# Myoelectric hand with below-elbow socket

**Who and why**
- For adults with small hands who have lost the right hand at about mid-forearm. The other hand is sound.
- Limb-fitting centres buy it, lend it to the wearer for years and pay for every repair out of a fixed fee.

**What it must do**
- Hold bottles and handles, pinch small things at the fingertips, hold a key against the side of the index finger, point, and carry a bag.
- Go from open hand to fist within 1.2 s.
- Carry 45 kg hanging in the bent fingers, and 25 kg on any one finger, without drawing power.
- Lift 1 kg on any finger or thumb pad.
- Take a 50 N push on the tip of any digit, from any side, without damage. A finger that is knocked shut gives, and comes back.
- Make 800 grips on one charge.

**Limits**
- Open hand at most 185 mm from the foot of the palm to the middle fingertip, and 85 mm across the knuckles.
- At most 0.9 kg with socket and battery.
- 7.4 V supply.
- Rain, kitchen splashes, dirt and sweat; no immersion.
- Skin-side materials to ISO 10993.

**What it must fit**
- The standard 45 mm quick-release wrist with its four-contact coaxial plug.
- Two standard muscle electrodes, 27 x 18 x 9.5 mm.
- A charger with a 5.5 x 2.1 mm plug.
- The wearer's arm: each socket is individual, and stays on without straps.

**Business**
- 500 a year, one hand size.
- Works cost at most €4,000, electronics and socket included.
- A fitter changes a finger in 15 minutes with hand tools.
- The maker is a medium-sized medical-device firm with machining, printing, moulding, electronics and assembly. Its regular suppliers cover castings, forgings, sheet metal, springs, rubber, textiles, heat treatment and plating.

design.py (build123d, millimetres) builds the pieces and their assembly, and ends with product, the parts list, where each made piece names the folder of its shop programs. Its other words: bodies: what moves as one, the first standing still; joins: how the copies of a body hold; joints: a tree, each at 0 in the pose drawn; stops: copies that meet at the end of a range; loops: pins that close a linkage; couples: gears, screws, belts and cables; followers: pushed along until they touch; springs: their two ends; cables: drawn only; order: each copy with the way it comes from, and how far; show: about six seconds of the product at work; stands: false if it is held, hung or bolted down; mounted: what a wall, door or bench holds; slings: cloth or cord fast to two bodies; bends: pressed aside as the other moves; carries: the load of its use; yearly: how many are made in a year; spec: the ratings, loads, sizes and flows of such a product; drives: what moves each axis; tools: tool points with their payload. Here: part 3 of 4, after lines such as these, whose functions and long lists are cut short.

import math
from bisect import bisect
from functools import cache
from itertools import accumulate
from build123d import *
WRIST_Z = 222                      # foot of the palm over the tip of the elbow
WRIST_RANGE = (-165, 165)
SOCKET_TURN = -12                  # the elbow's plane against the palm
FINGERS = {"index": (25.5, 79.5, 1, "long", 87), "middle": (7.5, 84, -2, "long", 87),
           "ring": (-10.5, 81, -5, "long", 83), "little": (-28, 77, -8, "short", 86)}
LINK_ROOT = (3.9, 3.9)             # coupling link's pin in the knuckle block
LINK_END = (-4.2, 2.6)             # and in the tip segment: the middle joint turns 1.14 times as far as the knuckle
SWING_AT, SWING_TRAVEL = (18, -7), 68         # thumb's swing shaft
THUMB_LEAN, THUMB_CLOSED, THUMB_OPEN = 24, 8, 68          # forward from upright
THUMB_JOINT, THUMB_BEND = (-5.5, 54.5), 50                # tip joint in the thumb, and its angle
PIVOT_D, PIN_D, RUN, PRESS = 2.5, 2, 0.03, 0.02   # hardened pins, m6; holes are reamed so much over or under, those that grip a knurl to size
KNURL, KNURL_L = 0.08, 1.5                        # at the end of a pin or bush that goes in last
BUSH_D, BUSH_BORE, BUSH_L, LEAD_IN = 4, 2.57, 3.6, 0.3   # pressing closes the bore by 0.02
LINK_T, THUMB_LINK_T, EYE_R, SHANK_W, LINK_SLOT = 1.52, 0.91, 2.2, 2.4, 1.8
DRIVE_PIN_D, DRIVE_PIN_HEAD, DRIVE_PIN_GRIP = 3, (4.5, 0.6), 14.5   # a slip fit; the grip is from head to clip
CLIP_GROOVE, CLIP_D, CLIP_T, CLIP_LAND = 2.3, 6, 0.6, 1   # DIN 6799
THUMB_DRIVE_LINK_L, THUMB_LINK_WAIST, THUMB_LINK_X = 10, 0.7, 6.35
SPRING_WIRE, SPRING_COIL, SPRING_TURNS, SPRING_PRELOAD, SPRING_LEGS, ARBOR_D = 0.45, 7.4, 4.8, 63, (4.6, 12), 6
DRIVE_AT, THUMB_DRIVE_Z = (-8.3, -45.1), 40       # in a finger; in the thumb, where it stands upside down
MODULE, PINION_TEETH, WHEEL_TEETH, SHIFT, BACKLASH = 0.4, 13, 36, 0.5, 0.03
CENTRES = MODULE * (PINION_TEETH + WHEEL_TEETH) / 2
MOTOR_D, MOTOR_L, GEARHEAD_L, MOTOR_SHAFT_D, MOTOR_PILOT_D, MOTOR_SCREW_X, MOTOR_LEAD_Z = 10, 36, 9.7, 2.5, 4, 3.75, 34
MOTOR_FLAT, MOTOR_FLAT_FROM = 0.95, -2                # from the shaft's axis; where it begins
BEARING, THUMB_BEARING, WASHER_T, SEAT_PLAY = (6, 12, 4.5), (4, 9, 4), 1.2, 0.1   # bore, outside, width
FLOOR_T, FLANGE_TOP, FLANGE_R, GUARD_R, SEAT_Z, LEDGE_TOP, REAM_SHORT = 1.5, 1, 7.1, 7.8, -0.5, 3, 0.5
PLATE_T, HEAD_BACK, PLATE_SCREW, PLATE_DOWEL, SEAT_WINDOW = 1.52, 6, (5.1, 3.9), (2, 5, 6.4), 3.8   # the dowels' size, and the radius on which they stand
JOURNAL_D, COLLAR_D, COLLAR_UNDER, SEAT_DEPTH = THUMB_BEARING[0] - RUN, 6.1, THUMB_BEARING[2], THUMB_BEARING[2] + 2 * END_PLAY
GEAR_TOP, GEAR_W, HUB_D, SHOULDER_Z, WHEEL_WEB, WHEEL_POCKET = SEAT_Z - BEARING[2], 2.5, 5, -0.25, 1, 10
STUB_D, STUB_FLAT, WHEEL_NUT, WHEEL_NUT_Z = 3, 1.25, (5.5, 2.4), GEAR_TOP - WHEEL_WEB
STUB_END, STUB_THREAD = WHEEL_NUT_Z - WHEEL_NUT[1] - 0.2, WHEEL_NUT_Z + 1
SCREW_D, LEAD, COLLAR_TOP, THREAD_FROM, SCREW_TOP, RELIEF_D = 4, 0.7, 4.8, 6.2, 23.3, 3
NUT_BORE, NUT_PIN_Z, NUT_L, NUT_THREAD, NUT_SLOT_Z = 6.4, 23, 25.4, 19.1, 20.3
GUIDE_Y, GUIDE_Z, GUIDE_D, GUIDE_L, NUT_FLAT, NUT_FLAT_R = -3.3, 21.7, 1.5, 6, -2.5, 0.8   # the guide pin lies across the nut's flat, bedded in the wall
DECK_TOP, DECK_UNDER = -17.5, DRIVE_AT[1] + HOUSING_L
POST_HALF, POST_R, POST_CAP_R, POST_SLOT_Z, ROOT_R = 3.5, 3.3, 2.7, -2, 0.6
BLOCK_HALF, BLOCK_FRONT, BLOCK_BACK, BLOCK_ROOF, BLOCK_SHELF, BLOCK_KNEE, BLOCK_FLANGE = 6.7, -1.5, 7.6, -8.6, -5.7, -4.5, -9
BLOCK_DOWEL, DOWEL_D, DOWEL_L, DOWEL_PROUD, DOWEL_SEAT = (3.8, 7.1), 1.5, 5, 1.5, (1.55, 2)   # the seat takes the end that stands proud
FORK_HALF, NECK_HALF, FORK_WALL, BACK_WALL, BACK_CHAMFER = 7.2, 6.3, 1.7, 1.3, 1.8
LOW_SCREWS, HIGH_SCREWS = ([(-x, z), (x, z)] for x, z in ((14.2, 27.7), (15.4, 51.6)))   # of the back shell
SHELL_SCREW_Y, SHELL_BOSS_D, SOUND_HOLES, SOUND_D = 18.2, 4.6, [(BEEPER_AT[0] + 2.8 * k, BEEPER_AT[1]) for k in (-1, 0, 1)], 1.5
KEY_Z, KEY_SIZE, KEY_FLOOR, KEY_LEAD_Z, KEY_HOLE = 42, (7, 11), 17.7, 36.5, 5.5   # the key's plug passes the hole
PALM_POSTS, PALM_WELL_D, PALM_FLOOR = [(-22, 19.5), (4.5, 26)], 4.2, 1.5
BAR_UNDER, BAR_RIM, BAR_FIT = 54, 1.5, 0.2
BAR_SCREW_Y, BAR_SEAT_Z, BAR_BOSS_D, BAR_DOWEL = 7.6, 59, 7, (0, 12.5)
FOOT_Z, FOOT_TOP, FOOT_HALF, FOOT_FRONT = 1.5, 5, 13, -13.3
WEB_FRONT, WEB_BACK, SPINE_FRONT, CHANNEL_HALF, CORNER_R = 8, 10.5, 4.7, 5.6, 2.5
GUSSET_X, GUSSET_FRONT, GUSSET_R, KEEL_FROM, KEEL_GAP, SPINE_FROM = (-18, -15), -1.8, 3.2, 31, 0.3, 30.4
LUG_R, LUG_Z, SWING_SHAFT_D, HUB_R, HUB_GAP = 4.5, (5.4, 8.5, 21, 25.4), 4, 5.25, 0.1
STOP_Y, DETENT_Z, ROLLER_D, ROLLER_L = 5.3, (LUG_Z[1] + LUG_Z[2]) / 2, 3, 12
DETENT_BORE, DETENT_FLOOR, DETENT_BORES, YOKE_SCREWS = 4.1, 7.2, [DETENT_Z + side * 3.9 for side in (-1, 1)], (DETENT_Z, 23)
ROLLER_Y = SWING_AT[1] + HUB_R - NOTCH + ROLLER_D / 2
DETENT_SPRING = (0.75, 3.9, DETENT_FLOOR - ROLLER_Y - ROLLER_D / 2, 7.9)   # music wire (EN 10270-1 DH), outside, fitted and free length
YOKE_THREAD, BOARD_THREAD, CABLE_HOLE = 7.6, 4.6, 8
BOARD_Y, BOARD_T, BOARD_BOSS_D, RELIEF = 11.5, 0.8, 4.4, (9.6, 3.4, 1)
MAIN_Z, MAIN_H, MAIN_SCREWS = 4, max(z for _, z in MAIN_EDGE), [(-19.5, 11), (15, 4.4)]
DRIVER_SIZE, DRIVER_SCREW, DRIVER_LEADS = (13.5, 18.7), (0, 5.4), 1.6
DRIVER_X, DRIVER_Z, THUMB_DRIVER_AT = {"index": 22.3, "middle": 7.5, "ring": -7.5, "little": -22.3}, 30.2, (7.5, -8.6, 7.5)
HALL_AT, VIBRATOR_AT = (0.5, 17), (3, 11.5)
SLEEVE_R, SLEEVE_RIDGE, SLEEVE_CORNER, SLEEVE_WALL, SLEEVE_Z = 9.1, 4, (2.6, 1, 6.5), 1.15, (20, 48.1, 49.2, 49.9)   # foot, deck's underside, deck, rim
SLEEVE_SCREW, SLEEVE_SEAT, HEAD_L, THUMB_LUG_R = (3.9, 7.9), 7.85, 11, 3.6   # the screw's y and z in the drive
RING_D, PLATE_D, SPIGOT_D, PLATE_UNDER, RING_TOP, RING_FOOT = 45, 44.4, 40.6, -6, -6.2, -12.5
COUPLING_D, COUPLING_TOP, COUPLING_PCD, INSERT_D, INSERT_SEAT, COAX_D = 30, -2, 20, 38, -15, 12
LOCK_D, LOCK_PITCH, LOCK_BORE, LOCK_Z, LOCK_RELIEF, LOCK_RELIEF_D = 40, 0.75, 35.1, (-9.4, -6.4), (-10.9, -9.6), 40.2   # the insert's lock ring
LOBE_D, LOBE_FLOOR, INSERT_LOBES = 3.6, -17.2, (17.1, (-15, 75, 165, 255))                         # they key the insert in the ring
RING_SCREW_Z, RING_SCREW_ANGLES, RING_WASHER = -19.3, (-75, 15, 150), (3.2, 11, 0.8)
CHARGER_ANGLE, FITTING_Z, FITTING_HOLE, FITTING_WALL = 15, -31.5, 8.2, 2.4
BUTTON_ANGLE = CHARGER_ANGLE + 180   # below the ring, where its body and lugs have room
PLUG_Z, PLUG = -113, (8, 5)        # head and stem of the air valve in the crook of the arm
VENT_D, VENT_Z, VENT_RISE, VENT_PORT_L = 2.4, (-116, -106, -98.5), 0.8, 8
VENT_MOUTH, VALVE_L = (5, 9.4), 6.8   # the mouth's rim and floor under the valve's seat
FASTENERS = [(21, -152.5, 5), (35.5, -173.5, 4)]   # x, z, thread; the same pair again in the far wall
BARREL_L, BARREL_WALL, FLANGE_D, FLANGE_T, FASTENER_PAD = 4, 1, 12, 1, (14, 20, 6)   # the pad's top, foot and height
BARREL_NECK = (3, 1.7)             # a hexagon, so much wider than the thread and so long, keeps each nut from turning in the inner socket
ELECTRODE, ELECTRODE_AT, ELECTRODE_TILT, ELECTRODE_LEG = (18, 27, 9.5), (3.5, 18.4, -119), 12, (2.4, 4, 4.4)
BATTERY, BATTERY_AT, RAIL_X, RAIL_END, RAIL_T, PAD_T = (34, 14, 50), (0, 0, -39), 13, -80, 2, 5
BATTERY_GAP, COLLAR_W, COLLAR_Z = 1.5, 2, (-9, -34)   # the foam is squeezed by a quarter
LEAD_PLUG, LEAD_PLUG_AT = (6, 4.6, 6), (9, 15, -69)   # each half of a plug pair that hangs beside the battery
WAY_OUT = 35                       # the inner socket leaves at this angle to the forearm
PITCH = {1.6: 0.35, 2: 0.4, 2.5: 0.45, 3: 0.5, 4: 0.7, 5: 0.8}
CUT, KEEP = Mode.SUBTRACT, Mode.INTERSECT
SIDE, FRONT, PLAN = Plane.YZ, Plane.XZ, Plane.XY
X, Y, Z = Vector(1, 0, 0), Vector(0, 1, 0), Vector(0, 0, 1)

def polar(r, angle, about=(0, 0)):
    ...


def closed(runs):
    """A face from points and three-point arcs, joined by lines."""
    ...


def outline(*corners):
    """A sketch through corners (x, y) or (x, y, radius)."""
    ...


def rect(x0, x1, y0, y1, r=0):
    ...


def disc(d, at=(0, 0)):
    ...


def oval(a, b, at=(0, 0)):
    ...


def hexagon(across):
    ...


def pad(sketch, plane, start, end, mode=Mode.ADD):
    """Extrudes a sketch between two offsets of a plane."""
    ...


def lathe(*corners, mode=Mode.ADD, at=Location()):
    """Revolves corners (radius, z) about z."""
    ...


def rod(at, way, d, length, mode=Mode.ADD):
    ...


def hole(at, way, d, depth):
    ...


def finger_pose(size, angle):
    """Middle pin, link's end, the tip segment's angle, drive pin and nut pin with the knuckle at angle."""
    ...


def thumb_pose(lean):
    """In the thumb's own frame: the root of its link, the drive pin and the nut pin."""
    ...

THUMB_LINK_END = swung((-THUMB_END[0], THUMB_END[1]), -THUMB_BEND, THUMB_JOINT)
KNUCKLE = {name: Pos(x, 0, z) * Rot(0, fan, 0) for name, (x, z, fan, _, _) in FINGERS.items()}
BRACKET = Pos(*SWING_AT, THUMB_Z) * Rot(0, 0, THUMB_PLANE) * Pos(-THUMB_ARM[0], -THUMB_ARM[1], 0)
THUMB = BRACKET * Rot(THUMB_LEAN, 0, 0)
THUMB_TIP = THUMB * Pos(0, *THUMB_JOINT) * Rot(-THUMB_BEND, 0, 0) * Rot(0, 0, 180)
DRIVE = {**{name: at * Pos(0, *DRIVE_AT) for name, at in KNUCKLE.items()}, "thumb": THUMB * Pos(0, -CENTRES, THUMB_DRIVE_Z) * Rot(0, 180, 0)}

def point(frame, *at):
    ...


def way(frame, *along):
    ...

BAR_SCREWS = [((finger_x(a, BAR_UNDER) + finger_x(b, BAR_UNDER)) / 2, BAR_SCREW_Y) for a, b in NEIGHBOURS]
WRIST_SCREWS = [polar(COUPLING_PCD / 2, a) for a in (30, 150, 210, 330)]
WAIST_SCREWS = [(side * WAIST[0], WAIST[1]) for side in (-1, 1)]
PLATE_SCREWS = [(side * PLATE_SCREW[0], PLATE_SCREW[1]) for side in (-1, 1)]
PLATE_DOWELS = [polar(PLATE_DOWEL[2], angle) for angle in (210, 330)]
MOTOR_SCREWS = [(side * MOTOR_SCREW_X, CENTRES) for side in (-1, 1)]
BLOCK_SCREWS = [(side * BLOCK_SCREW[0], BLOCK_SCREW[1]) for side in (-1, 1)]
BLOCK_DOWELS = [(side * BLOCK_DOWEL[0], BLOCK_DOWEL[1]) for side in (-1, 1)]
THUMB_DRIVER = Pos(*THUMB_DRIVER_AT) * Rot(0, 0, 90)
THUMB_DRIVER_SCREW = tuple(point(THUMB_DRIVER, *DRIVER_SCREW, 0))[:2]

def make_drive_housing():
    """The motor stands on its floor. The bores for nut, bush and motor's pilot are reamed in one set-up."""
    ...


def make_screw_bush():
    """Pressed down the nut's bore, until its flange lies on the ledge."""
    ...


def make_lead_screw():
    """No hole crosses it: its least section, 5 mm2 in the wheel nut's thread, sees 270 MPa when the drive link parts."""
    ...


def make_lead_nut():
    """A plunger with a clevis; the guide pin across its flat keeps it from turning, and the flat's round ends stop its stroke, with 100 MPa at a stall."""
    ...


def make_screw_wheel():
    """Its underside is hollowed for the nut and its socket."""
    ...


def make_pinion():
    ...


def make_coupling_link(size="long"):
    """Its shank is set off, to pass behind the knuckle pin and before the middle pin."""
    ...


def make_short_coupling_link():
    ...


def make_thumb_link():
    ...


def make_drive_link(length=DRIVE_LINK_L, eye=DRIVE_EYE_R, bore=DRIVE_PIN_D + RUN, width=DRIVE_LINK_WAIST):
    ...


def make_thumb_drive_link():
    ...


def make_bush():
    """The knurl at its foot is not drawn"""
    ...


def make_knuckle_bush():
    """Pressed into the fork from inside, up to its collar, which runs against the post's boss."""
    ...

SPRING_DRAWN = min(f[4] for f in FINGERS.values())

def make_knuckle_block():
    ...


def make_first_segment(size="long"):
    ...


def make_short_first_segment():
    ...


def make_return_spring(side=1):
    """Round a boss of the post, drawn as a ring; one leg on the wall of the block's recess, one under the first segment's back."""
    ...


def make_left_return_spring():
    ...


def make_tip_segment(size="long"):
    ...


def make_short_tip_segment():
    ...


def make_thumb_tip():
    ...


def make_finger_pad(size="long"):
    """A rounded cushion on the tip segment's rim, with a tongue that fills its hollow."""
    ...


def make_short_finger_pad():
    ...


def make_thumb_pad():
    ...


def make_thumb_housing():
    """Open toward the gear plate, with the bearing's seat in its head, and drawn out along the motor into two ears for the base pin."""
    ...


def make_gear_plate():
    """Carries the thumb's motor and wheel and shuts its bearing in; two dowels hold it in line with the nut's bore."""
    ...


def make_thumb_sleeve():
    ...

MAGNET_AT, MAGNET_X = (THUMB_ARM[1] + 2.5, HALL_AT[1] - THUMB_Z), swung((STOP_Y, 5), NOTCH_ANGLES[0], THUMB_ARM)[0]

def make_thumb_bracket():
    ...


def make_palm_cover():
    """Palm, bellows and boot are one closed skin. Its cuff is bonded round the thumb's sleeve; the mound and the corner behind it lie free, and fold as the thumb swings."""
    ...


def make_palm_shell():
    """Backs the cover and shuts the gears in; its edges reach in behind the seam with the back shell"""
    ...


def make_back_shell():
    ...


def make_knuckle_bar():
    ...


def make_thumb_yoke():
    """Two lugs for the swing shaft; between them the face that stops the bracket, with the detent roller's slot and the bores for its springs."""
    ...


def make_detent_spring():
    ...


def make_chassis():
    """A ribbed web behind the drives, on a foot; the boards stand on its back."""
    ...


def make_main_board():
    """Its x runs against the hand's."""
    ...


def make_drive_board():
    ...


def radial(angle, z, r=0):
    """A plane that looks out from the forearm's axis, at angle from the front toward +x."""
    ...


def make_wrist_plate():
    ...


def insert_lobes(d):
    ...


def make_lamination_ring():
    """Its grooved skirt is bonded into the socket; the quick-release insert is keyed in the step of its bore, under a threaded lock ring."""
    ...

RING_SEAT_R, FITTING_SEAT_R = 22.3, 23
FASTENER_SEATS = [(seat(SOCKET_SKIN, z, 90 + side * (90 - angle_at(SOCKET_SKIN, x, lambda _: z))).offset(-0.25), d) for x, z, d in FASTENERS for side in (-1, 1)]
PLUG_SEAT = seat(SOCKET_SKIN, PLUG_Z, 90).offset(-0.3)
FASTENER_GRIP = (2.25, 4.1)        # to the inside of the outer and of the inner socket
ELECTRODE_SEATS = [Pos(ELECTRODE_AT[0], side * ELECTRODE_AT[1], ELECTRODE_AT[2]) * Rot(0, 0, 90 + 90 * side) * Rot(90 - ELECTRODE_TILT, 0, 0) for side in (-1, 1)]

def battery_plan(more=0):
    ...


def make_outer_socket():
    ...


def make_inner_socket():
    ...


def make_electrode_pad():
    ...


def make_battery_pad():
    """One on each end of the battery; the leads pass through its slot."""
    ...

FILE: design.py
def make_battery_collar():
    """Two of them hold the battery clear of the rails."""
    with BuildPart() as part:
        pad(battery_plan(COLLAR_W), PLAN, 0, PAD_T)
        pad(battery_plan(), PLAN, 0, PAD_T, CUT)
    return part.part


# ================================================================ bought parts
HEADS = {"ISO4762": {1.6: (3, 1.6, 1.5), 2: (3.8, 2, 1.5), 2.5: (4.5, 2.5, 2)}, "ISO7380": {3: (5.7, 1.65, 2), 4: (7.6, 2.2, 2.5), 5: (9.5, 2.75, 3)},
         "ISO7045": {1.6: (3.2, 1.3, 0), 2: (4, 1.6, 0)}, "ISO10642": {2: (4.48, 1.24, 1.3), 2.5: (5.6, 1.55, 1.5)}}   # across, high, key


@cache
def make_screw(kind, d, length):
    across, high, key = HEADS[kind][d]
    r, tip = d / 2, 0.12 * d
    head = {"ISO4762": [(r, 0), (across / 2, 0), (across / 2, 0.9 * high), (across / 2 - 0.1 * high, high)], "ISO10642": [(r, -high), (across / 2, 0)],
            "ISO7380": [(r, 0), (across / 2, 0), (across / 2, 0.3 * high, 0.2 * high), (0.25 * across, high)],
            "ISO7045": [(r, 0), (across / 2, 0), (across / 2, 0.5 * high), (0.3 * across, high)]}[kind]
    top = head[-1][1]
    with BuildPart() as part:
        lathe((0, -length), (r - tip, -length), (r, tip - length), *head, (0, top))
        for recess in [hexagon(key)] if key else [rect(-0.5 * d, 0.5 * d, -0.12 * d, 0.12 * d), rect(-0.12 * d, 0.12 * d, -0.5 * d, 0.5 * d)]:
            pad(recess, PLAN, top - 0.45 * d, top, CUT)
    return part.part


@cache
def make_dowel(d, length):
    r, c = d / 2, d / 10
    with BuildPart() as part:
        lathe((0, 0), (r - c, 0), (r, c), (r, length - c), (r - c, length), (0, length))
    return part.part


@cache
def make_knurled_pin(d, length):
    r, c, band = d / 2, d / 10, (d + KNURL) / 2
    with BuildPart() as part:
        lathe((0, 0), (r - c, 0), (band, c), (band, KNURL_L - 0.1), (r, KNURL_L), (r, length - c), (r - c, length), (0, length))
    return part.part


@cache
def make_ring(bore, d, length):
    """A washer, spacer, bearing ring or coil spring."""
    with BuildPart() as part:
        lathe((bore / 2, 0), (d / 2, 0), (d / 2, length), (bore / 2, length))
    return part.part


@cache
def make_disc(d, length):
    with BuildPart() as part:
        pad(disc(d), PLAN, 0, length)
    return part.part


def make_shaft_washer(bore, d, _):
    return make_ring(bore, d - 0.2, WASHER_T)


def make_housing_washer(bore, d, width):
    """With the balls and their cage."""
    return make_ring(bore + 0.2, d, width - WASHER_T)


def make_wheel_nut():
    flats, high = WHEEL_NUT
    with BuildPart() as part:
        pad(hexagon(flats), PLAN, 0, high)
        hole((0, 0, 0), Z, STUB_D, high)
    return part.part


def make_drive_pin():
    r, groove, (head, high), end = DRIVE_PIN_D / 2, CLIP_GROOVE / 2, DRIVE_PIN_HEAD, DRIVE_PIN_GRIP + CLIP_T + 0.05
    with BuildPart() as part:
        lathe((0, -high), (head / 2, -high, 0.3), (head / 2, 0), (r, 0), (r, DRIVE_PIN_GRIP), (groove, DRIVE_PIN_GRIP), (groove, end), (r, end),
              (r, end + CLIP_LAND), (r - LEAD_IN, end + CLIP_LAND + LEAD_IN), (0, end + CLIP_LAND + LEAD_IN))
    return part.part


def make_clip():
    with BuildPart() as part:
        pad(disc(CLIP_D), PLAN, 0, CLIP_T)
        hole((0, 0, 0), Z, CLIP_GROOVE, CLIP_T)
        pad(outline((0, -0.8), (CLIP_D / 2, -1.6), (CLIP_D / 2, 1.6), (0, 0.8)), PLAN, 0, CLIP_T, CUT)
    return part.part

def make_motor():
    """Planetary head, coreless motor and encoder."""
    r, seams = MOTOR_D / 2, (GEARHEAD_L, MOTOR_L - 3.5)
    with BuildPart() as part:
        lathe((0, -1), (MOTOR_PILOT_D / 2, -1), (MOTOR_PILOT_D / 2, 0), (r, 0), *(p for z in seams for p in ((r, z - 0.2), (r - 0.2, z), (r, z + 0.2))),
              (r, MOTOR_L - 0.4), (r - 0.4, MOTOR_L), (0, MOTOR_L))
        hole((0, 0, -1), Z, MOTOR_SHAFT_D + 0.04, 9)
        for x, _ in MOTOR_SCREWS:
            hole((x, 0, 0), Z, 1.6, 3.3)
    return part.part


def make_motor_shaft():
    r, end = MOTOR_SHAFT_D / 2, GEAR_TOP - GEAR_W
    with BuildPart() as part:
        lathe((0, end), (r - 0.2, end), (r, end + 0.2), (r, 8), (0, 8))
        pad(rect(MOTOR_FLAT, r, -r, r), PLAN, end, MOTOR_FLAT_FROM, CUT)
    return part.part


BALL_RING_Z, STOP_LUG_Z, COUPLING_END, INSERT_FLOOR = -12, -16.5, -18, -19.5


def sector(r0, r1, a0, a1):
    return closed([[polar(r1, a0), polar(r1, (a0 + a1) / 2), polar(r1, a1)], [polar(r0, a1), polar(r0, (a0 + a1) / 2), polar(r0, a0)]])


def make_coupling():
    """The hand's half of the quick release: a toothed detent, a ring of balls, and a lug at which it lets go."""
    r, spare = COUPLING_D / 2, (360 - WRIST_RANGE[1] + WRIST_RANGE[0]) / 4
    with BuildPart() as part:
        lathe((COAX_D / 2, COUPLING_TOP), (r, COUPLING_TOP), (r, STOP_LUG_Z + 1), (r - 2, STOP_LUG_Z + 1), (r - 2, COUPLING_END), (r - 4, COUPLING_END), (r - 4, -9), (COAX_D / 2, -9))
        pad(outline(*(polar(r + 1.2 - 0.8 * (k % 2), 5 * k) for k in range(72))), PLAN, -8.6, -7)
        hole((0, 0, 0), -Z, COAX_D, 10)
        with Locations((0, 0, BALL_RING_Z)), PolarLocations(r - 0.2, 18, start_angle=10):
            Sphere(1.5)
        pad(sector(r - 2.5, r - 0.2, 90 - spare, 90 + spare), PLAN, COUPLING_END, STOP_LUG_Z + 1)
        for at in WRIST_SCREWS:
            hole((*at, COUPLING_TOP), -Z, 3, 6.5)
    return part.part


def make_coupling_insert():
    """The socket's half, with the ball race, the floor for the coaxial plug, a shoulder for the lock ring and four lobes."""
    r, bore, spare = INSERT_D / 2, COUPLING_D / 2 + 0.05, (360 - WRIST_RANGE[1] + WRIST_RANGE[0]) / 4
    neck, (low, high) = LOCK_BORE / 2 - 0.05, LOCK_Z
    with BuildPart() as part:
        lathe((bore + 1.3, high), (neck, high), (neck, low), (r, low), (r, INSERT_SEAT),
              (16.5, INSERT_SEAT), (16.5, INSERT_FLOOR - 1.5), (COAX_D / 2, INSERT_FLOOR - 1.5), (COAX_D / 2, INSERT_FLOOR),
              (bore, INSERT_FLOOR), (bore, -8.65), (bore + 1.3, -8.65))
        with Locations((0, 0, BALL_RING_Z)):
            Torus(COUPLING_D / 2 - 0.2, 1.53, mode=CUT)
        pad(sector(bore - 1.8, bore + 0.5, -90 - SOCKET_TURN - spare, -90 - SOCKET_TURN + spare), PLAN, INSERT_FLOOR, STOP_LUG_Z)
        for lobe in insert_lobes(LOBE_D - 0.1):
            pad(lobe, PLAN, LOBE_FLOOR + 0.2, INSERT_SEAT)
    return part.part


def make_lock_ring():
    """With two holes for a pin spanner."""
    with BuildPart() as part:
        pad(disc(LOCK_D), PLAN, *LOCK_Z)
        pad(disc(LOCK_BORE), PLAN, *LOCK_Z, CUT)
        for side in (-1, 1):
            hole((side * (LOCK_D + LOCK_BORE) / 4, 0, LOCK_Z[1]), -Z, 1.2, 1.5)
    return part.part


def make_coax_socket():
    with BuildPart() as part:
        lathe((0, COUPLING_TOP), (COAX_D / 2, COUPLING_TOP), (COAX_D / 2, COUPLING_END), (3.05, COUPLING_END), (3.05, -5), (0, -5))
    return part.part


def make_coax_plug():
    """Four contact rings on a pin, over a base with the sockets for the battery's and the electrodes' leads."""
    rings = [p for z in (-8.5, -11.5, -14.5) for p in ((3, z + 0.3), (2.7, z + 0.3), (2.7, z - 0.3), (3, z - 0.3))]
    under = INSERT_FLOOR - 1.5
    with BuildPart() as part:
        lathe((0, -5.2), (2.2, -5.2), (3, -6), *rings, (3, INSERT_FLOOR), (COAX_D / 2, INSERT_FLOOR), (COAX_D / 2, under),
              (11, under), (11, under - 3), (0, under - 3))
    return part.part


def make_power_button():
    """M8 x 0.75, put in from inside; two lugs stand on its back."""
    with BuildPart() as part:
        lathe((0, -12.4), (4.75, -12.4), (4.75, -4), (5, -4), (5, -2.4), (4, -2.4), (4, 2.4), (2.6, 2.4), (2.6, 3.6, 0.8), (0, 3.6))
        for x in (-2, 2):
            pad(rect(x - 0.2, x + 0.2, -1, 1), PLAN, -16.4, -12.4)
    return part.part


def plug_nose(play=0):
    """Keyed by a cut corner."""
    w, h = (size / 2 - 0.7 + play for size in LEAD_PLUG[:2])
    return outline((-w, -h), (w, -h), (w, h - 1), (w - 1, h), (-w, h))


def make_lead_plug():
    w, h, length = LEAD_PLUG
    with BuildPart() as part:
        pad(rect(-w / 2, w / 2, -h / 2, h / 2, 0.4), PLAN, 0, length)
        pad(plug_nose(), PLAN, -4, 0)
    return part.part


def make_lead_socket():
    w, h, length = LEAD_PLUG
    with BuildPart() as part:
        pad(rect(-w / 2, w / 2, -h / 2, h / 2, 0.4), PLAN, -length, 0)
        pad(plug_nose(0.02), PLAN, -4.2, 0, CUT)
    return part.part


def make_charging_socket():
    """For a 5.5 x 2.1 plug; M8 x 0.75, put in from inside."""
    with BuildPart() as part:
        lathe((0, -11.4), (3.5, -11.4), (3.5, -9), (5, -9), (5, -2.4), (4, -2.4), (4, 2.4), (2.85, 2.4), (2.85, -7), (1, -7), (1, 0.8, 0.6), (0, 0.8))
    return part.part


def make_panel_nut():
    with BuildPart() as part:
        pad(hexagon(10), PLAN, 0, 2)
        lathe((4, 0), (5.8, 0), (5.8, 1.5), (5, 2), (4, 2), mode=KEEP)
    return part.part


def make_vent_plug():
    """Its stem seals in the duct's mouth. The flap in its bore, which lets air out only, is not drawn"""
    head, stem, bore = (d / 2 for d in (*PLUG, VENT_D))
    with BuildPart() as part:
        lathe((bore, -VALVE_L), (stem - 0.4, -VALVE_L), (stem + 0.1, 0.5 - VALVE_L), (stem, -4), (stem + 0.5, -2.6), (stem, -2.6), (stem, 0),
              (head, 0), (head, 0.6), (stem, 2.3, 2), (bore, 2.3))
    return part.part


def make_flange_nut(d):
    """A flat head that lies against the skin, on a threaded barrel."""
    r, barrel = FLANGE_D / 2, d / 2 + BARREL_WALL
    with BuildPart() as part:
        lathe((d / 2, -FLANGE_T), (r - 0.8, -FLANGE_T), (r, -0.4), (r, 0), (barrel, 0), (barrel, BARREL_L), (d / 2, BARREL_L))
        pad(hexagon(d + BARREL_NECK[0]) - disc(d), PLAN, 0, BARREL_NECK[1])
    return part.part


def make_electrode():
    """Three contacts toward the skin, and a rubber leg at each end."""
    (w, length, high), (leg_d, leg_l, leg_z) = ELECTRODE, ELECTRODE_LEG
    with BuildPart() as part:
        pad(rect(-w / 2, w / 2, -length / 2, length / 2, 3), PLAN, 0.5, high)
        for y in (-9, 0, 9):
            pad(rect(-6.5, 6.5, y - 2.5, y + 2.5, 1.5), PLAN, 0, 0.5)
        rod((0, -length / 2 - leg_l, leg_z), Y, leg_d, length + 2 * leg_l)
    return part.part


def make_battery():
    with BuildPart() as part:
        pad(battery_plan(), PLAN, -BATTERY[2], 0)
    return part.part


def make_key():
    with BuildPart() as part:
        pad(oval(*KEY_SIZE), PLAN, 0, 0.9)
        lathe((0, 0.9), (4.5, 0.9), (3, 1.5, 3), (0, 1.5))
    return part.part


def make_cable_bush():
    r, under = CABLE_HOLE / 2, FOOT_Z - FOOT_TOP
    with BuildPart() as part:
        lathe((r - 0.6, under - 1.2), (r - 0.2, under - 1.2), (r + 0.5, under), (r, under), (r, 0), (r + 0.8, 0), (r + 0.8, 0.8), (r - 0.6, 0.8, 0.5))
    return part.part


def make_hall_switch():
    with BuildPart() as part:
        pad(outline((-2, 0), (2, 0), (2, 0.8), (1.3, 1.5), (-1.3, 1.5), (-2, 0.8)), FRONT, -1.5, 1.5)
    return part.part


# ================================================================ where everything stands
HAND = Pos(0, 0, WRIST_Z)
ARM = HAND * Rot(0, 0, SOCKET_TURN)
DIGITS = [*FINGERS, "thumb"]
LONG, SHORT = ([name for name, f in FINGERS.items() if f[3] == size] for size in ("long", "short"))
POSE = {name: finger_pose(*f[3:]) for name, f in FINGERS.items()}
BLOCK = {name: HAND * at for name, at in KNUCKLE.items()}
FIRST = {name: BLOCK[name] * Rot(f[4], 0, 0) for name, f in FINGERS.items()}
TIP = {name: BLOCK[name] * Pos(0, *POSE[name][0]) * Rot(POSE[name][2], 0, 0) for name in FINGERS}
SWING, BASE, NAIL = HAND * BRACKET, HAND * THUMB, HAND * THUMB_TIP
UNIT = {name: HAND * at for name, at in DRIVE.items()}
PLANE = {**BLOCK, "thumb": BASE}   # the frame in which each digit's drive pin and nut pin are given
DRIVE_PIN = {**{name: pose[3] for name, pose in POSE.items()}, "thumb": thumb_pose(THUMB_LEAN)[1]}
NUT_PIN = {**{name: pose[4] for name, pose in POSE.items()}, "thumb": thumb_pose(THUMB_LEAN)[2]}
NUT = {name: UNIT[name] * Pos(0, 0, (UNIT[name].inverse() * PLANE[name] * Pos(0, *NUT_PIN[name])).position.Z - NUT_PIN_Z) for name in DIGITS}
SPINDLE = {name: at * Rot(0, 0, 90) for name, at in UNIT.items()}
THRUST, THUMB_THRUST = [UNIT[name] * Pos(0, 0, GEAR_TOP) for name in FINGERS], UNIT["thumb"] * Pos(0, 0, COLLAR_UNDER) * Rot(180, 0, 0)
ROOT_PIN = thumb_pose(THUMB_LEAN)[0]
UP_Y, OVER, IN_MESH = Rot(-90, 0, 0), Rot(180, 0, 0), Rot(0, 0, 180 / PINION_TEETH - 90)
BOARD_UP = Location(Plane(origin=(0, 0, 0), x_dir=-X, z_dir=Y))   # a board behind the chassis, its parts toward the back
DRIVERS = [*(HAND * Pos(x, BOARD_Y, DRIVER_Z) * BOARD_UP for x in DRIVER_X.values()), HAND * THUMB_DRIVER]
BUTTON, CHARGER = (ARM * Location(radial(angle, FITTING_Z, FITTING_SEAT_R)) for angle in (BUTTON_ANGLE, CHARGER_ANGLE))
SIDES = [ARM, ARM * Rot(0, 0, 180)]   # of the battery: the button's and the charger's
LEAD_PLUGS = [at * Pos(*LEAD_PLUG_AT) * Rot(0, turn, 0) for at, turn in zip(SIDES, (0, 180))]   # the battery has one plug and one socket, so they can't be swapped
RING_SCREWS = [ARM * Location(radial(a, RING_SCREW_Z, RING_SEAT_R)) for a in RING_SCREW_ANGLES]
RIVETS = {size: [ARM * Location(at) for at, d in FASTENER_SEATS if d == size] for _, _, size in FASTENERS}


def across(frame, at, x, side=1):
    """A pin, bush or screw along a frame's x, from x on."""
    return frame * Pos(x, *at) * Rot(0, 90 * side, 0)


def between(frame, a, b, x):
    """A link from pin a to pin b."""
    return frame * Location(Plane(origin=(x, *a), x_dir=(0, b[0] - a[0], b[1] - a[1]), z_dir=X))


def bushes(frame, at, half):
    return [across(frame, at, -side * half, side) for side in (1, -1)]


if __name__ == "__main__":
    housing, lead_screw, lead_nut, wheel, pinion = make_drive_housing(), make_lead_screw(), make_lead_nut(), make_screw_wheel(), make_pinion()
    motor, motor_shaft, drive_link, bush, spring, drive_board = make_motor(), make_motor_shaft(), make_drive_link(), make_bush(), make_return_spring(), make_drive_board()
    block, first, tip, finger_pad, link, electrode = make_knuckle_block(), make_first_segment(), make_tip_segment(), make_finger_pad(), make_coupling_link(), make_electrode()
    assembly = Compound(children=[
        ARM * make_outer_socket(),  # Outer socket-1
        ARM * make_inner_socket(),  # Inner socket-1
        ARM * make_lamination_ring(),  # Lamination ring-1
        *[at * make_ring(*RING_WASHER) for at in RING_SCREWS],  # Ring washer
        *[at * Pos(0, 0, RING_WASHER[2]) * make_screw("ISO7380", 3, 6) for at in RING_SCREWS],  # Ring screw
        ARM * make_lock_ring(),  # Lock ring-1
        BUTTON * make_power_button(),  # Power button-1
        BUTTON * make_panel_nut(),  # Button nut-1
        CHARGER * make_charging_socket(),  # Charging socket-1
        CHARGER * make_panel_nut(),  # Charging nut-1
        ARM * Pos(*BATTERY_AT) * make_battery(),  # Battery-1
        *[ARM * Pos(*BATTERY_AT) * Pos(0, 0, z) * make_battery_pad() for z in (0, -BATTERY[2] - PAD_T)],  # Battery pad
        *[ARM * Pos(*BATTERY_AT) * Pos(0, 0, z) * make_battery_collar() for z in COLLAR_Z],  # Battery collar
        *[at * make_lead_plug() for at in LEAD_PLUGS],  # Lead plug
        *[at * make_lead_socket() for at in LEAD_PLUGS],  # Lead socket
        *[ARM * at * electrode for at in ELECTRODE_SEATS],  # Electrode
        *[ARM * at * Pos(0, 0, ELECTRODE[2]) * make_electrode_pad() for at in ELECTRODE_SEATS],  # Electrode pad
        *[at * make_screw("ISO7380", 5, 5) for at in RIVETS[5]],  # Large socket screw
        *[at * make_screw("ISO7380", 4, 5) for at in RIVETS[4]],  # Small socket screw
        *[at * Pos(0, 0, -FASTENER_GRIP[1]) * make_flange_nut(5) for at in RIVETS[5]],  # Large flange nut
        *[at * Pos(0, 0, -FASTENER_GRIP[1]) * make_flange_nut(4) for at in RIVETS[4]],  # Small flange nut
        ARM * Location(PLUG_SEAT) * make_vent_plug(),  # Vent plug-1
        ARM * make_coupling_insert(),  # Coupling insert-1
        ARM * make_coax_plug(),  # Coaxial plug-1
        HAND * make_coupling(),  # Coupling-1
        HAND * make_coax_socket(),  # Coaxial socket-1
        HAND * make_wrist_plate(),  # Wrist plate-1
        HAND * make_chassis(),  # Chassis-1
        *[HAND * Pos(*at, FOOT_TOP) * make_screw("ISO7380", 3, 12) for at in WRIST_SCREWS],  # Wrist screw
        HAND * Pos(0, 0, FOOT_TOP) * make_cable_bush(),  # Cable bush-1
        HAND * make_knuckle_bar(),  # Knuckle bar-1
        *[HAND * Pos(*at, BAR_SEAT_Z) * make_screw("ISO4762", 2.5, 10) for at in BAR_SCREWS],  # Bar screw
        *[BLOCK[n] * Pos(*at, DECK_TOP + DOWEL_PROUD - DOWEL_L) * make_dowel(DOWEL_D, DOWEL_L) for n in FINGERS for at in BLOCK_DOWELS],  # Dowel
        *[HAND * Pos(*BAR_DOWEL, BAR_UNDER + DOWEL_PROUD - DOWEL_L) * make_dowel(DOWEL_D, DOWEL_L)],  # Dowel
        HAND * make_palm_shell(),  # Palm shell-1
        *[HAND * Pos(x, WEB_FRONT - PALM_FLOOR, z) * UP_Y * OVER * make_screw("ISO4762", 2, 4) for x, z in PALM_POSTS],  # Palm screw
        HAND * make_palm_cover(),  # Palm cover-1
        HAND * make_back_shell(),  # Back shell-1
        *[HAND * Pos(x, SHELL_SCREW_Y, z) * UP_Y * make_screw("ISO10642", 2, 10) for x, z in LOW_SCREWS],  # Shell screw
        *[HAND * Pos(x, SHELL_SCREW_Y, z) * UP_Y * make_screw("ISO10642", 2, 6) for x, z in HIGH_SCREWS],  # Short shell screw
        HAND * Pos(0, KEY_FLOOR, KEY_Z) * UP_Y * make_key(),  # Programme key-1
        HAND * Pos(0, BOARD_Y, MAIN_Z) * BOARD_UP * make_main_board(),  # Main board-1
        *[HAND * Pos(x, BOARD_Y + BOARD_T, MAIN_Z + z) * UP_Y * make_screw("ISO7045", 2, 4) for x, z in MAIN_SCREWS],  # Main board screw
        *[at * drive_board for at in DRIVERS],  # Drive board
        *[at * Pos(*DRIVER_SCREW, BOARD_T) * make_screw("ISO7045", 1.6, 4) for at in DRIVERS[:4]],  # Drive board screw
        DRIVERS[4] * Pos(*DRIVER_SCREW, BOARD_T) * make_screw("ISO4762", 1.6, 6),  # Thumb board screw-1
        HAND * Pos(*THUMB_DRIVER_SCREW, FOOT_TOP) * make_ring(1.7, 3.5, THUMB_DRIVER_AT[2] - FOOT_TOP),  # Board spacer-1
        HAND * Pos(GUSSET_X[0], *VIBRATOR_AT) * Rot(0, -90, 0) * make_disc(8, 3),  # Vibrator-1
        *[UNIT[n] * housing for n in FINGERS],  # Drive housing
        UNIT["thumb"] * make_thumb_housing(),  # Thumb housing-1
        *[UNIT[n] * make_screw_bush() for n in FINGERS],  # Screw bush
        UNIT["thumb"] * Pos(0, 0, -PLATE_T) * make_gear_plate(),  # Gear plate-1
        *[UNIT["thumb"] * Pos(*at, -PLATE_T) * make_knurled_pin(*PLATE_DOWEL[:2]) for at in PLATE_DOWELS],  # Plate dowel
        *[UNIT["thumb"] * Pos(*at, -PLATE_T) * OVER * make_screw("ISO4762", 2, 6) for at in PLATE_SCREWS],  # Plate screw
        *[UNIT[n] * Pos(0, CENTRES, 0) * motor for n in DIGITS],  # Motor
        *[UNIT[n] * Pos(0, CENTRES, 0) * IN_MESH * motor_shaft for n in DIGITS],  # Motor shaft
        *[UNIT[n] * Pos(*at, -PLATE_T if n == "thumb" else -FLOOR_T) * OVER * make_screw("ISO4762", 1.6, 4) for n in DIGITS for at in MOTOR_SCREWS],  # Motor screw
        *[UNIT[n] * Pos(0, CENTRES, GEAR_TOP - GEAR_W) * IN_MESH * pinion for n in DIGITS],  # Pinion
        *[SPINDLE[n] * wheel for n in DIGITS],  # Screw wheel
        *[SPINDLE[n] * lead_screw for n in DIGITS],  # Lead screw
        *[SPINDLE[n] * Pos(0, 0, WHEEL_NUT_Z) * OVER * make_wheel_nut() for n in DIGITS],  # Wheel nut
        *[at * make_shaft_washer(*BEARING) for at in THRUST],  # Bearing inner ring
        *[at * Pos(0, 0, WASHER_T) * make_housing_washer(*BEARING) for at in THRUST],  # Bearing outer ring
        THUMB_THRUST * make_shaft_washer(*THUMB_BEARING),  # Thumb bearing inner ring-1
        THUMB_THRUST * Pos(0, 0, WASHER_T) * make_housing_washer(*THUMB_BEARING),  # Thumb bearing outer ring-1
        *[NUT[n] * lead_nut for n in DIGITS],  # Lead nut
        *[across(UNIT[n], (GUIDE_Y, GUIDE_Z), GUIDE_L / 2, -1) * make_knurled_pin(GUIDE_D, GUIDE_L) for n in DIGITS],  # Guide pin
        *[across(PLANE[n], NUT_PIN[n], -2.5) * make_knurled_pin(PIN_D, 5) for n in DIGITS],  # Nut pin
        *[between(BLOCK[n], NUT_PIN[n], DRIVE_PIN[n], -LINK_T / 2) * drive_link for n in FINGERS],  # Drive link
        between(BASE, NUT_PIN["thumb"], DRIVE_PIN["thumb"], -LINK_T / 2) * make_thumb_drive_link(),  # Thumb drive link-1
        *[across(BLOCK[n], DRIVE_PIN[n], -FORK_HALF) * make_drive_pin() for n in FINGERS],  # Drive pin
        *[across(BLOCK[n], DRIVE_PIN[n], DRIVE_PIN_GRIP - FORK_HALF) * make_clip() for n in FINGERS],  # Drive pin clip
        *[UNIT[n] * Pos(*at, DECK_TOP - DRIVE_AT[1]) * make_screw("ISO4762", 2, 8) for n in FINGERS for at in WAIST_SCREWS],  # Deck screw
        *[BLOCK[n] * block for n in FINGERS],  # Knuckle block
        *[BLOCK[n] * Pos(*at, BLOCK_FLANGE) * make_screw("ISO4762", 2, 12) for n in FINGERS for at in BLOCK_SCREWS],  # Block screw
        *[across(BLOCK[n], (0, 0), -7) * make_dowel(PIVOT_D, 14) for n in FINGERS],  # Knuckle pin
        *[across(BLOCK[n], LINK_ROOT, -3) * make_knurled_pin(PIN_D, 6) for n in FINGERS],  # Root pin
        *[BLOCK[n] * Rot(FINGERS[n][4] - SPRING_DRAWN, 0, 0) * spring for n in FINGERS],  # Return spring
        *[BLOCK[n] * Rot(FINGERS[n][4] - SPRING_DRAWN, 0, 0) * make_left_return_spring() for n in FINGERS],  # Left return spring
        *[FIRST[n] * first for n in LONG],  # First segment
        *[FIRST[n] * make_short_first_segment() for n in SHORT],  # Short first segment
        *[between(BLOCK[n], LINK_ROOT, POSE[n][1], -LINK_T / 2) * link for n in LONG],  # Coupling link
        *[between(BLOCK[n], LINK_ROOT, POSE[n][1], -LINK_T / 2) * make_short_coupling_link() for n in SHORT],  # Short coupling link
        *[TIP[n] * tip for n in LONG],  # Tip segment
        *[TIP[n] * make_short_tip_segment() for n in SHORT],  # Short tip segment
        *[TIP[n] * finger_pad for n in LONG],  # Finger pad
        *[TIP[n] * make_short_finger_pad() for n in SHORT],  # Short finger pad
        *[across(at, (0, 0), -6) * make_dowel(PIVOT_D, 12) for at in (*TIP.values(), BASE)],  # Joint pin
        across(NAIL, (0, 0), 6, -1) * make_knurled_pin(PIVOT_D, 12),  # Thumb joint pin-1
        *[across(TIP[n], LINK_END, -4) * make_knurled_pin(PIN_D, 8) for n in FINGERS],  # End pin
        *[at * make_knuckle_bush() for n in FINGERS for at in bushes(FIRST[n], (0, 0), 0)],  # Knuckle bush
        *[at * bush for n in FINGERS for at in bushes(TIP[n], (0, 0), LINK_SLOT / 2 + BUSH_L)],  # Bush
        *[at * bush for at in bushes(SWING, (0, 0), BUSH_L) + bushes(BASE, THUMB_JOINT, BUSH_L)],  # Bush
        HAND * make_thumb_yoke(),  # Thumb yoke-1
        *[HAND * Pos(SWING_AT[0], WEB_BACK, z) * UP_Y * make_screw("ISO10642", 2.5, 8) for z in YOKE_SCREWS],  # Yoke screw
        HAND * Pos(*SWING_AT, LUG_Z[0]) * make_dowel(SWING_SHAFT_D, LUG_Z[3] - LUG_Z[0]),  # Swing shaft-1
        HAND * Pos(SWING_AT[0], ROLLER_Y, DETENT_Z - ROLLER_L / 2) * make_dowel(ROLLER_D, ROLLER_L),  # Detent roller-1
        *[HAND * Pos(SWING_AT[0], DETENT_FLOOR - DETENT_SPRING[2], z) * UP_Y * make_detent_spring() for z in DETENT_BORES],  # Detent spring
        HAND * Pos(SWING_AT[0] - LUG_R, *HALL_AT) * Rot(0, -90, 0) * make_hall_switch(),  # Hall switch-1
        SWING * make_thumb_bracket(),  # Thumb bracket-1
        across(SWING, MAGNET_AT, MAGNET_X) * make_disc(3, 1),  # Magnet-1
        across(BASE, DRIVE_PIN["thumb"], -3) * make_dowel(PIVOT_D, 6),  # Thumb drive pin-1
        across(BASE, ROOT_PIN, -POST_HALF) * make_knurled_pin(PIN_D, 12),  # Thumb root pin-1
        across(BASE, THUMB_LINK_END, -6) * make_knurled_pin(PIN_D, 14),  # Thumb end pin-1
        between(BASE, ROOT_PIN, THUMB_LINK_END, THUMB_LINK_X) * make_thumb_link(),  # Thumb link-1
        BASE * make_thumb_sleeve(),  # Thumb sleeve-1
        *[across(UNIT["thumb"], SLEEVE_SCREW, side * SLEEVE_R, side) * make_screw("ISO7045", 1.6, 4) for side in (-1, 1)],  # Sleeve screw
        NAIL * make_thumb_tip(),  # Thumb tip-1
        NAIL * make_thumb_pad(),  # Thumb pad-1
    ])


# ================================================================ the product
def made(name, material, finish, **more):
    return {name: {"folder": name.lower().replace(" ", "_"), "material": material, "finish": finish, **more}}


def thread(d, start, end, male=False, pitch=None):
    return {"male": male, "d": d, "pitch": pitch or PITCH[d], "from": list(start), "to": list(end)}


BRIGHT, CLEAR_COAT, HARD_COAT = "aluminium", "anodised aluminium", "grey anodised aluminium"
PALE, GREEN = "#c6c2b4 plastic", "#98a28c plastic"
MOTOR = "DC motor 10 mm, coreless, 7.4 V 1.25 A, with 4:1 planetary gearhead and magnetic encoder"
QUICK_RELEASE, COAX = "quick-release wrist coupling with ball ring and toothed detent", "coaxial wrist plug and socket, 4 contacts, 6 A"
RETURN_SPRINGS = {"Return spring": "right", "Left return spring": "left"}
PIECES = {
    **made("Outer socket", "resin", "#101a1e paint"), **made("Inner socket", "resin", "#aab4b8 plastic", flexible=True),
    **made("Battery pad", "foam", "dark grey plastic"), **made("Battery collar", "foam", "dark grey plastic"), **made("Electrode pad", "foam", "dark grey plastic"),
    **made("Lamination ring", "aluminium 6061-T6", CLEAR_COAT, threads=[thread(LOCK_D, (0, 0, RING_TOP), (0, 0, LOCK_RELIEF[1]), pitch=LOCK_PITCH)]),
    **made("Wrist plate", "aluminium 6061-T6", CLEAR_COAT), **made("Chassis", "aluminium 7075-T6", CLEAR_COAT),
    **made("Knuckle bar", "aluminium 7075-T6", CLEAR_COAT), **made("Knuckle block", "aluminium 7075-T6", CLEAR_COAT),
    **made("First segment", "aluminium A356", BRIGHT), **made("Short first segment", "aluminium A356", BRIGHT),
    **made("Tip segment", "PA6-GF30", PALE), **made("Short tip segment", "PA6-GF30", PALE), **made("Thumb tip", "PA6-GF30", PALE),
    **made("Finger pad", "rubber NBR", GREEN), **made("Short finger pad", "rubber NBR", GREEN), **made("Thumb pad", "rubber NBR", GREEN),

    **made("Palm cover", "rubber EPDM", GREEN),   # 35 Shore A, 40 at most: a harder skin pulls the thumb out of its detent
    **made("Back shell", "PC-ABS", PALE), **made("Palm shell", "PA6-GF30", PALE),
    **made("Coupling link", "spring steel", "nickel"), **made("Short coupling link", "spring steel", "nickel"), **made("Thumb link", "spring steel", "nickel"),
    **made("Gear plate", "stainless spring steel 301", "stainless steel"),
    **made("Drive link", "phosphor bronze", "bronze"), **made("Thumb drive link", "phosphor bronze", "bronze"),
    **made("Bush", "phosphor bronze", "bronze"), **made("Knuckle bush", "phosphor bronze", "bronze"), **made("Screw bush", "phosphor bronze", "bronze"),
    **made("Lead nut", "phosphor bronze", "bronze", threads=[thread(SCREW_D, (0, 0, 0), (0, 0, NUT_THREAD))]),
    **made("Lead screw", "stainless steel 420", "stainless steel",
           threads=[thread(SCREW_D, (0, 0, SCREW_TOP), (0, 0, THREAD_FROM), True), thread(STUB_D, (0, 0, STUB_END), (0, 0, STUB_THREAD), True)]),
    **made("Screw wheel", "brass C360", "brass"), **made("Pinion", "stainless steel 303", "stainless steel"),
    **made("Drive housing", "aluminium 6061-T6", HARD_COAT), **made("Thumb housing", "aluminium 6061-T6", HARD_COAT),
    **made("Thumb yoke", "aluminium 7075-T6", CLEAR_COAT), **made("Thumb bracket", "aluminium 7075-T6", HARD_COAT), **made("Thumb sleeve", "aluminium A356", BRIGHT),
    **made("Detent spring", "spring steel", "zinc steel"), **made("Main board", "FR4", "green"), **made("Drive board", "FR4", "green"),
    "Motor": {"bought": MOTOR, "finish": "steel", "grams": 16, "threads": [thread(1.6, (x, 0, 0), (x, 0, 3.3)) for x, _ in MOTOR_SCREWS]},
    "Motor shaft": {"bought": MOTOR, "finish": "steel", "grams": 0.6},
    # the inner ring is the shaft washer, the outer ring the housing washer with the cage
    **{f"Bearing {ring} ring": {"bought": "grooved thrust ball bearing F6-12M, 6 x 12 x 4.5, C0 1590 N", "finish": "steel", "grams": grams} for ring, grams in (("inner", 0.7), ("outer", 1.5))},
    **{f"Thumb bearing {ring} ring": {"bought": "grooved thrust ball bearing F4-9M, 4 x 9 x 4, C0 640 N", "finish": "steel", "grams": grams} for ring, grams in (("inner", 0.4), ("outer", 0.8))},
    **{name: {"bought": f"torsion spring, {wound} hand, wire {SPRING_WIRE}, {SPRING_COIL} mean diameter, {SPRING_TURNS} turns, {SPRING_PRELOAD} degrees of preload",
              "material": "stainless spring steel 301", "finish": "stainless steel", "flexible": True} for name, wound in RETURN_SPRINGS.items()},
    "Coupling": {"bought": QUICK_RELEASE, "finish": "stainless steel", "grams": 30, "threads": [thread(3, (*at, COUPLING_TOP), (*at, COUPLING_TOP - 6.5)) for at in WRIST_SCREWS]},
    "Coupling insert": {"bought": QUICK_RELEASE, "finish": "stainless steel", "grams": 32},
    "Lock ring": {"bought": "lock ring M40 x 0.75 for the wrist insert", "finish": "stainless steel", "material": "stainless steel 304",
                  "threads": [thread(LOCK_D, (0, 0, LOCK_Z[0]), (0, 0, LOCK_Z[1]), True, LOCK_PITCH)]},
    "Coaxial socket": {"bought": COAX, "finish": "black plastic", "grams": 4}, "Coaxial plug": {"bought": COAX, "finish": "brass", "grams": 7},
    "Battery": {"bought": "lithium polymer battery 7.4 V 1300 mAh 6 A, with protection, thermistor, electronic switch and three plugged leads", "finish": "blue plastic", "grams": 70},
    **{name: {"bought": "keyed in-line plug and socket with latch, 2 poles, 2 A", "finish": "white plastic", "grams": 0.3} for name in ("Lead plug", "Lead socket")},
    "Power button": {"bought": "panel push button M8 with solder lugs, 24 V 50 mA", "finish": "black plastic", "grams": 3, "threads": [thread(8, (0, 0, 2.4), (0, 0, -2.4), True, 0.75)]},
    "Charging socket": {"bought": "charging socket for a 5.5 x 2.1 plug, 12 V 2 A", "finish": "black plastic", "grams": 3, "threads": [thread(8, (0, 0, 2.4), (0, 0, -2.4), True, 0.75)]},
    **{name: {"bought": "panel nut M8 x 0.75, 10 across flats", "finish": "stainless steel", "material": "stainless steel 304", "threads": [thread(8, (0, 0, 0), (0, 0, 2), pitch=0.75)]}
       for name in ("Charging nut", "Button nut")},
    "Electrode": {"bought": "myoelectric electrode 27 x 18 x 9.5 with amplifier and rubber legs", "finish": "grey plastic", "grams": 4.5},
    "Programme key": {"bought": "self-adhesive membrane key 14 x 22, 24 V 30 mA", "finish": "grey plastic", "grams": 0.4},
    "Vibrator": {"bought": "coin vibration motor 8 x 3, 3 V 70 mA", "finish": "steel", "grams": 0.8},
    "Hall switch": {"bought": "Hall switch 3.3 V, 1.5 mT, TO-92S, with lead", "finish": "black plastic", "grams": 0.05},
    "Magnet": {"bought": "MAGNET 3x1"}, "Drive pin clip": {"bought": "DIN6799 2.3", "finish": "stainless steel"},
    "Drive pin": {"bought": "hardened clevis pin with head and groove, 3 x 14.5", "finish": "stainless steel", "material": "stainless steel 420"},
    "Vent plug": {"bought": "push-in expulsion valve for prosthetic sockets, for a 5 mm hole", "finish": "black rubber", "material": "rubber"},
    "Dowel": {"bought": "spring pin ISO 8752 1.5 x 5", "finish": "stainless steel", "material": "stainless steel 420"},
    "Cable bush": {"bought": "cable grommet for an 8 mm hole", "finish": "black rubber", "material": "rubber"},
    "Board spacer": {"bought": "nylon spacer 1.7 x 3.5 x 2.5", "finish": "white plastic", "material": "PA6"},
    "Ring washer": {"bought": "large washer 3.2 x 11 x 0.8", "finish": "#5f6a6e paint", "material": "stainless steel 304"},
    "Ring screw": {"bought": "ISO7380 M3x6", "finish": "#5f6a6e paint"},
    "Bar screw": {"bought": "ISO4762 M2.5x10", "finish": "zinc steel"},   # class 12.9, zinc flake; tightened to 0.9 N m, with threadlocker
    "Block screw": {"bought": "ISO4762 M2x12", "finish": "zinc steel"},   # class 12.9, zinc flake; tightened to 0.35 N m, with threadlocker
    **{f"{size} flange nut": {"bought": f"flat flange nut M{d} with hexagon neck, for prosthetic sockets", "finish": "stainless steel", "material": "stainless steel 304", "threads": [thread(d, (0, 0, BARREL_L), (0, 0, -FLANGE_T))]}
       for size, d in (("Large", 5), ("Small", 4))},
    **{name: {"bought": size, "finish": "stainless steel"} for name, size in {
        "Palm screw": "ISO4762 M2x4", "Large socket screw": "ISO7380 M5x5", "Small socket screw": "ISO7380 M4x5", "Wrist screw": "ISO7380 M3x12",
        "Shell screw": "ISO10642 M2x10", "Yoke screw": "ISO10642 M2.5x8", "Main board screw": "ISO7045 M2x4", "Drive board screw": "ISO7045 M1.6x4",
        "Thumb board screw": "ISO4762 M1.6x6", "Sleeve screw": "ISO7045 M1.6x4", "Plate screw": "ISO4762 M2x6", "Motor screw": "ISO4762 M1.6x4", "Deck screw": "ISO4762 M2x8",
        "Short shell screw": "ISO10642 M2x6", "Wheel nut": "ISO4032 M3"}.items()},   # A2-70; those in the hand are set with threadlocker
    **{name: {"bought": f"hardened dowel pin ISO 8734, {size}", "finish": "stainless steel", "material": "stainless steel 420"} for name, size in {
        "Detent roller": "3 x 12", "Knuckle pin": "2.5 x 14", "Joint pin": "2.5 x 12", "Thumb drive pin": "2.5 x 6", "Swing shaft": "4 x 20"}.items()},
    **{name: {"bought": f"hardened hinge pin, knurled at one end, {size}", "finish": "stainless steel", "material": "stainless steel 420"} for name, size in {
        "Guide pin": "1.5 x 6", "Nut pin": "2 x 5", "Plate dowel": "2 x 5", "Root pin": "2 x 6", "End pin": "2 x 8", "Thumb root pin": "2 x 12", "Thumb end pin": "2 x 14", "Thumb joint pin": "2.5 x 12"}.items()},
}
NUMBER = {name: k + 1 for k, name in enumerate(DIGITS)}


def one(piece, digit):
    """That digit's copy of a piece."""
    if digit in SHORT and f"Short {piece.lower()}" in PIECES:
        return f"Short {piece.lower()}-1"
    if digit == "thumb" and (own := "Thumb housing" if piece == "Drive housing" else f"Thumb {piece.lower()}") in PIECES:
        return f"{own}-1"
    return f"{piece}-{NUMBER[digit]}"


def two(piece, digit):
    return [f"{piece}-{2 * NUMBER[digit] - k}" for k in (1, 0)]


BRACKET_BUSHES, SLEEVE_BUSHES = ["Bush-9", "Bush-10"], ["Bush-11", "Bush-12"]


def some(piece, count):
    return [f"{piece}-{k + 1}" for k in range(count)]


def xyz(v):
    return [round(c, 4) for c in v]


def hinge(name, on, moves, frame, at=(0, 0, 0), axis=(1, 0, 0), **more):
    return {"name": name, "type": "hinge", "on": on, "moves": moves, "at": list(point(frame, *at)), "axis": list(way(frame, *axis)), **more}


def loop(a, b, frame, at):
    return {"between": [a, b], "at": list(point(frame, 0, *at)), "axis": list(way(frame, 1, 0, 0))}


def put(copies, frame=Location(), along=None, travel=30):
    return {"put": [copies] if isinstance(copies, str) else copies, **({"from": xyz(way(frame, *along)), "travel": travel} if along else {})}


def bring(copy, *moves):
    return {"put": [copy], "path": [xyz(way(frame, *move)) for frame, move in moves]}


def drive_fixed(n):
    own = ["Gear plate-1", *some("Plate screw", 2), *some("Plate dowel", 2)] if n == "thumb" else [one("Screw bush", n)]
    return [one(p, n) for p in ("Drive housing", "Motor", "Bearing outer ring", "Guide pin")] + two("Motor screw", n) + own


def drive_steps(n):
    at, down, up = UNIT[n], (0, 0, -1), (0, 0, 1)
    motor, rings = [one("Motor", n), one("Motor shaft", n)], [one("Bearing inner ring", n), one("Bearing outer ring", n)]
    groups = {"plunger": [put(one("Lead nut", n)), put(one("Drive link", n), at, up, 8), put(one("Nut pin", n), PLANE[n], (-1, 0, 0), 8)]}
    plunger = [put(f"@{n} plunger", at, up, 45), put(one("Guide pin", n), at, (1, 0, 0), 8)]
    pinion = [put(two("Motor screw", n), at, down, 12), put(one("Pinion", n), at, down, 8)]
    if n == "thumb":
        groups |= {"spindle": [put(one("Lead screw", n)), put(rings, at, down, 15)],
                   "gearmotor": [put("Gear plate-1"), put(some("Plate dowel", 2), at, down, 8), put(motor, at, up, 10), *pinion]}
        steps = [put("@thumb spindle", at, down), *plunger, put("@thumb gearmotor", at, down, 48), put(some("Plate screw", 2), at, down, 14)]
    else:
        steps = [put(one("Screw bush", n), at, up), put(one("Lead screw", n), at, up, 40), *plunger, put(motor, at, up, 48), *pinion, put(rings, at, down, 12)]
    groups["drive"] = [put(one("Drive housing", n)), *steps, put(one("Screw wheel", n), at, down, 12), put(one("Wheel nut", n), at, down, 8)]
    return [{"group": f"{n} {name}", "steps": steps} for name, steps in groups.items()]


def bush_steps(pair, frame):
    return [put(copy, frame, (side, 0, 0), 10) for copy, side in zip(pair, (-1, 1))]


def finger_steps(n):
    at, side = BLOCK[n], (1, 0, 0)
    return [
        {"group": f"{n} tip", "steps": [put(one("Tip segment", n)), *bush_steps(two("Bush", n), at), put(one("Finger pad", n), TIP[n], (0, -1, 0), 15),
                                       put(one("Coupling link", n), TIP[n], (0, -1, 0), 15), put(one("End pin", n), at, (-1, 0, 0), 12)]},
        {"group": f"{n} block", "steps": [put(one("Knuckle block", n)), *(put(one(piece, n), at, (x, 0, 0), 8) for piece, x in zip(RETURN_SPRINGS, (1, -1)))]},
        {"group": f"{n} finger", "steps": [put(one("First segment", n)), *(bring(copy, (at, (x, 0, 0)), (at, (0, 20, 0))) for copy, x in zip(two("Knuckle bush", n), (-2.5, 2.5))),
                                          put(f"@{n} tip", FIRST[n], (0, -1, 0), 20), put(one("Joint pin", n), at, side, 16), put(f"@{n} block", at, (0, 1, 0), 20),
                                          put(one("Knuckle pin", n), at, side, 18), put(one("Root pin", n), at, (-1, 0, 0), 12)]}]


OUT = (math.sin(math.radians(WAY_OUT)), 0, -math.cos(math.radians(WAY_OUT)))
PLUG_WAY = [(-1, -1.5, 33), (-1, -3.5, 0), (0, 0, 45)]
ORDER = [
    *(step for n in DIGITS for step in drive_steps(n)),
    *(step for n in FINGERS for step in finger_steps(n)),
    {"group": "bracket", "steps": [put("Thumb bracket-1"), *bush_steps(BRACKET_BUSHES, SWING), put("Magnet-1", SWING, (-1, 0, 0), 8)]},
    {"group": "sleeve", "steps": [put("Thumb sleeve-1"), *bush_steps(SLEEVE_BUSHES, BASE)]},
    {"group": "thumb tip", "steps": [put("Thumb tip-1"), put("Thumb pad-1", NAIL, (0, -1, 0), 15)]},
    {"group": "yoke", "steps": [put("Thumb yoke-1"), put("Hall switch-1", HAND, (-1, 0, 0), 8), put(some("Detent spring", 2), HAND, (0, -1, 0), 25), put("Detent roller-1", HAND, (0, -1, 0), 18)]},
    {"group": "thumb", "steps": [put("@thumb drive"), put("@bracket", BASE, (0, 0.5, -1), 40),
                                 put(["Joint pin-5", "Thumb drive pin-1"], BASE, (1, 0, 0), 22), put("Thumb root pin-1", BASE, (-1, 0, 0), 22), put("Thumb link-1", BASE, (1, 0, 0), 15),
                                 put("@sleeve", BASE, (0, 0, 1), 40), put("Sleeve screw-1", UNIT["thumb"], (-1, 0, 0), 12), put("Sleeve screw-2", UNIT["thumb"], (1, 0, 0), 12),
                                 put("@thumb tip", NAIL, (0, 0, 1), 20), put(["Thumb joint pin-1", "Thumb end pin-1"], BASE, (-1, 0, 0), 20),
                                 put("@yoke", HAND, (0, 1, 0), 30), put("Swing shaft-1", HAND, (0, 0, 1), 40)]},
    {"group": "knuckles", "steps": [put("Knuckle bar-1"), *(step for n in FINGERS for step in (
        put(two("Dowel", n), BLOCK[n], (0, 0, 1), 12), bring(f"@{n} drive", (BLOCK[n], (0, 0, -29)), (HAND, (0, -45, 0))), put(two("Deck screw", n), BLOCK[n], (0, 0, 1), 20)))]},
    {"group": "back", "steps": [put("Back shell-1"), put("Programme key-1", HAND, (0, 1, 0), 8)]},
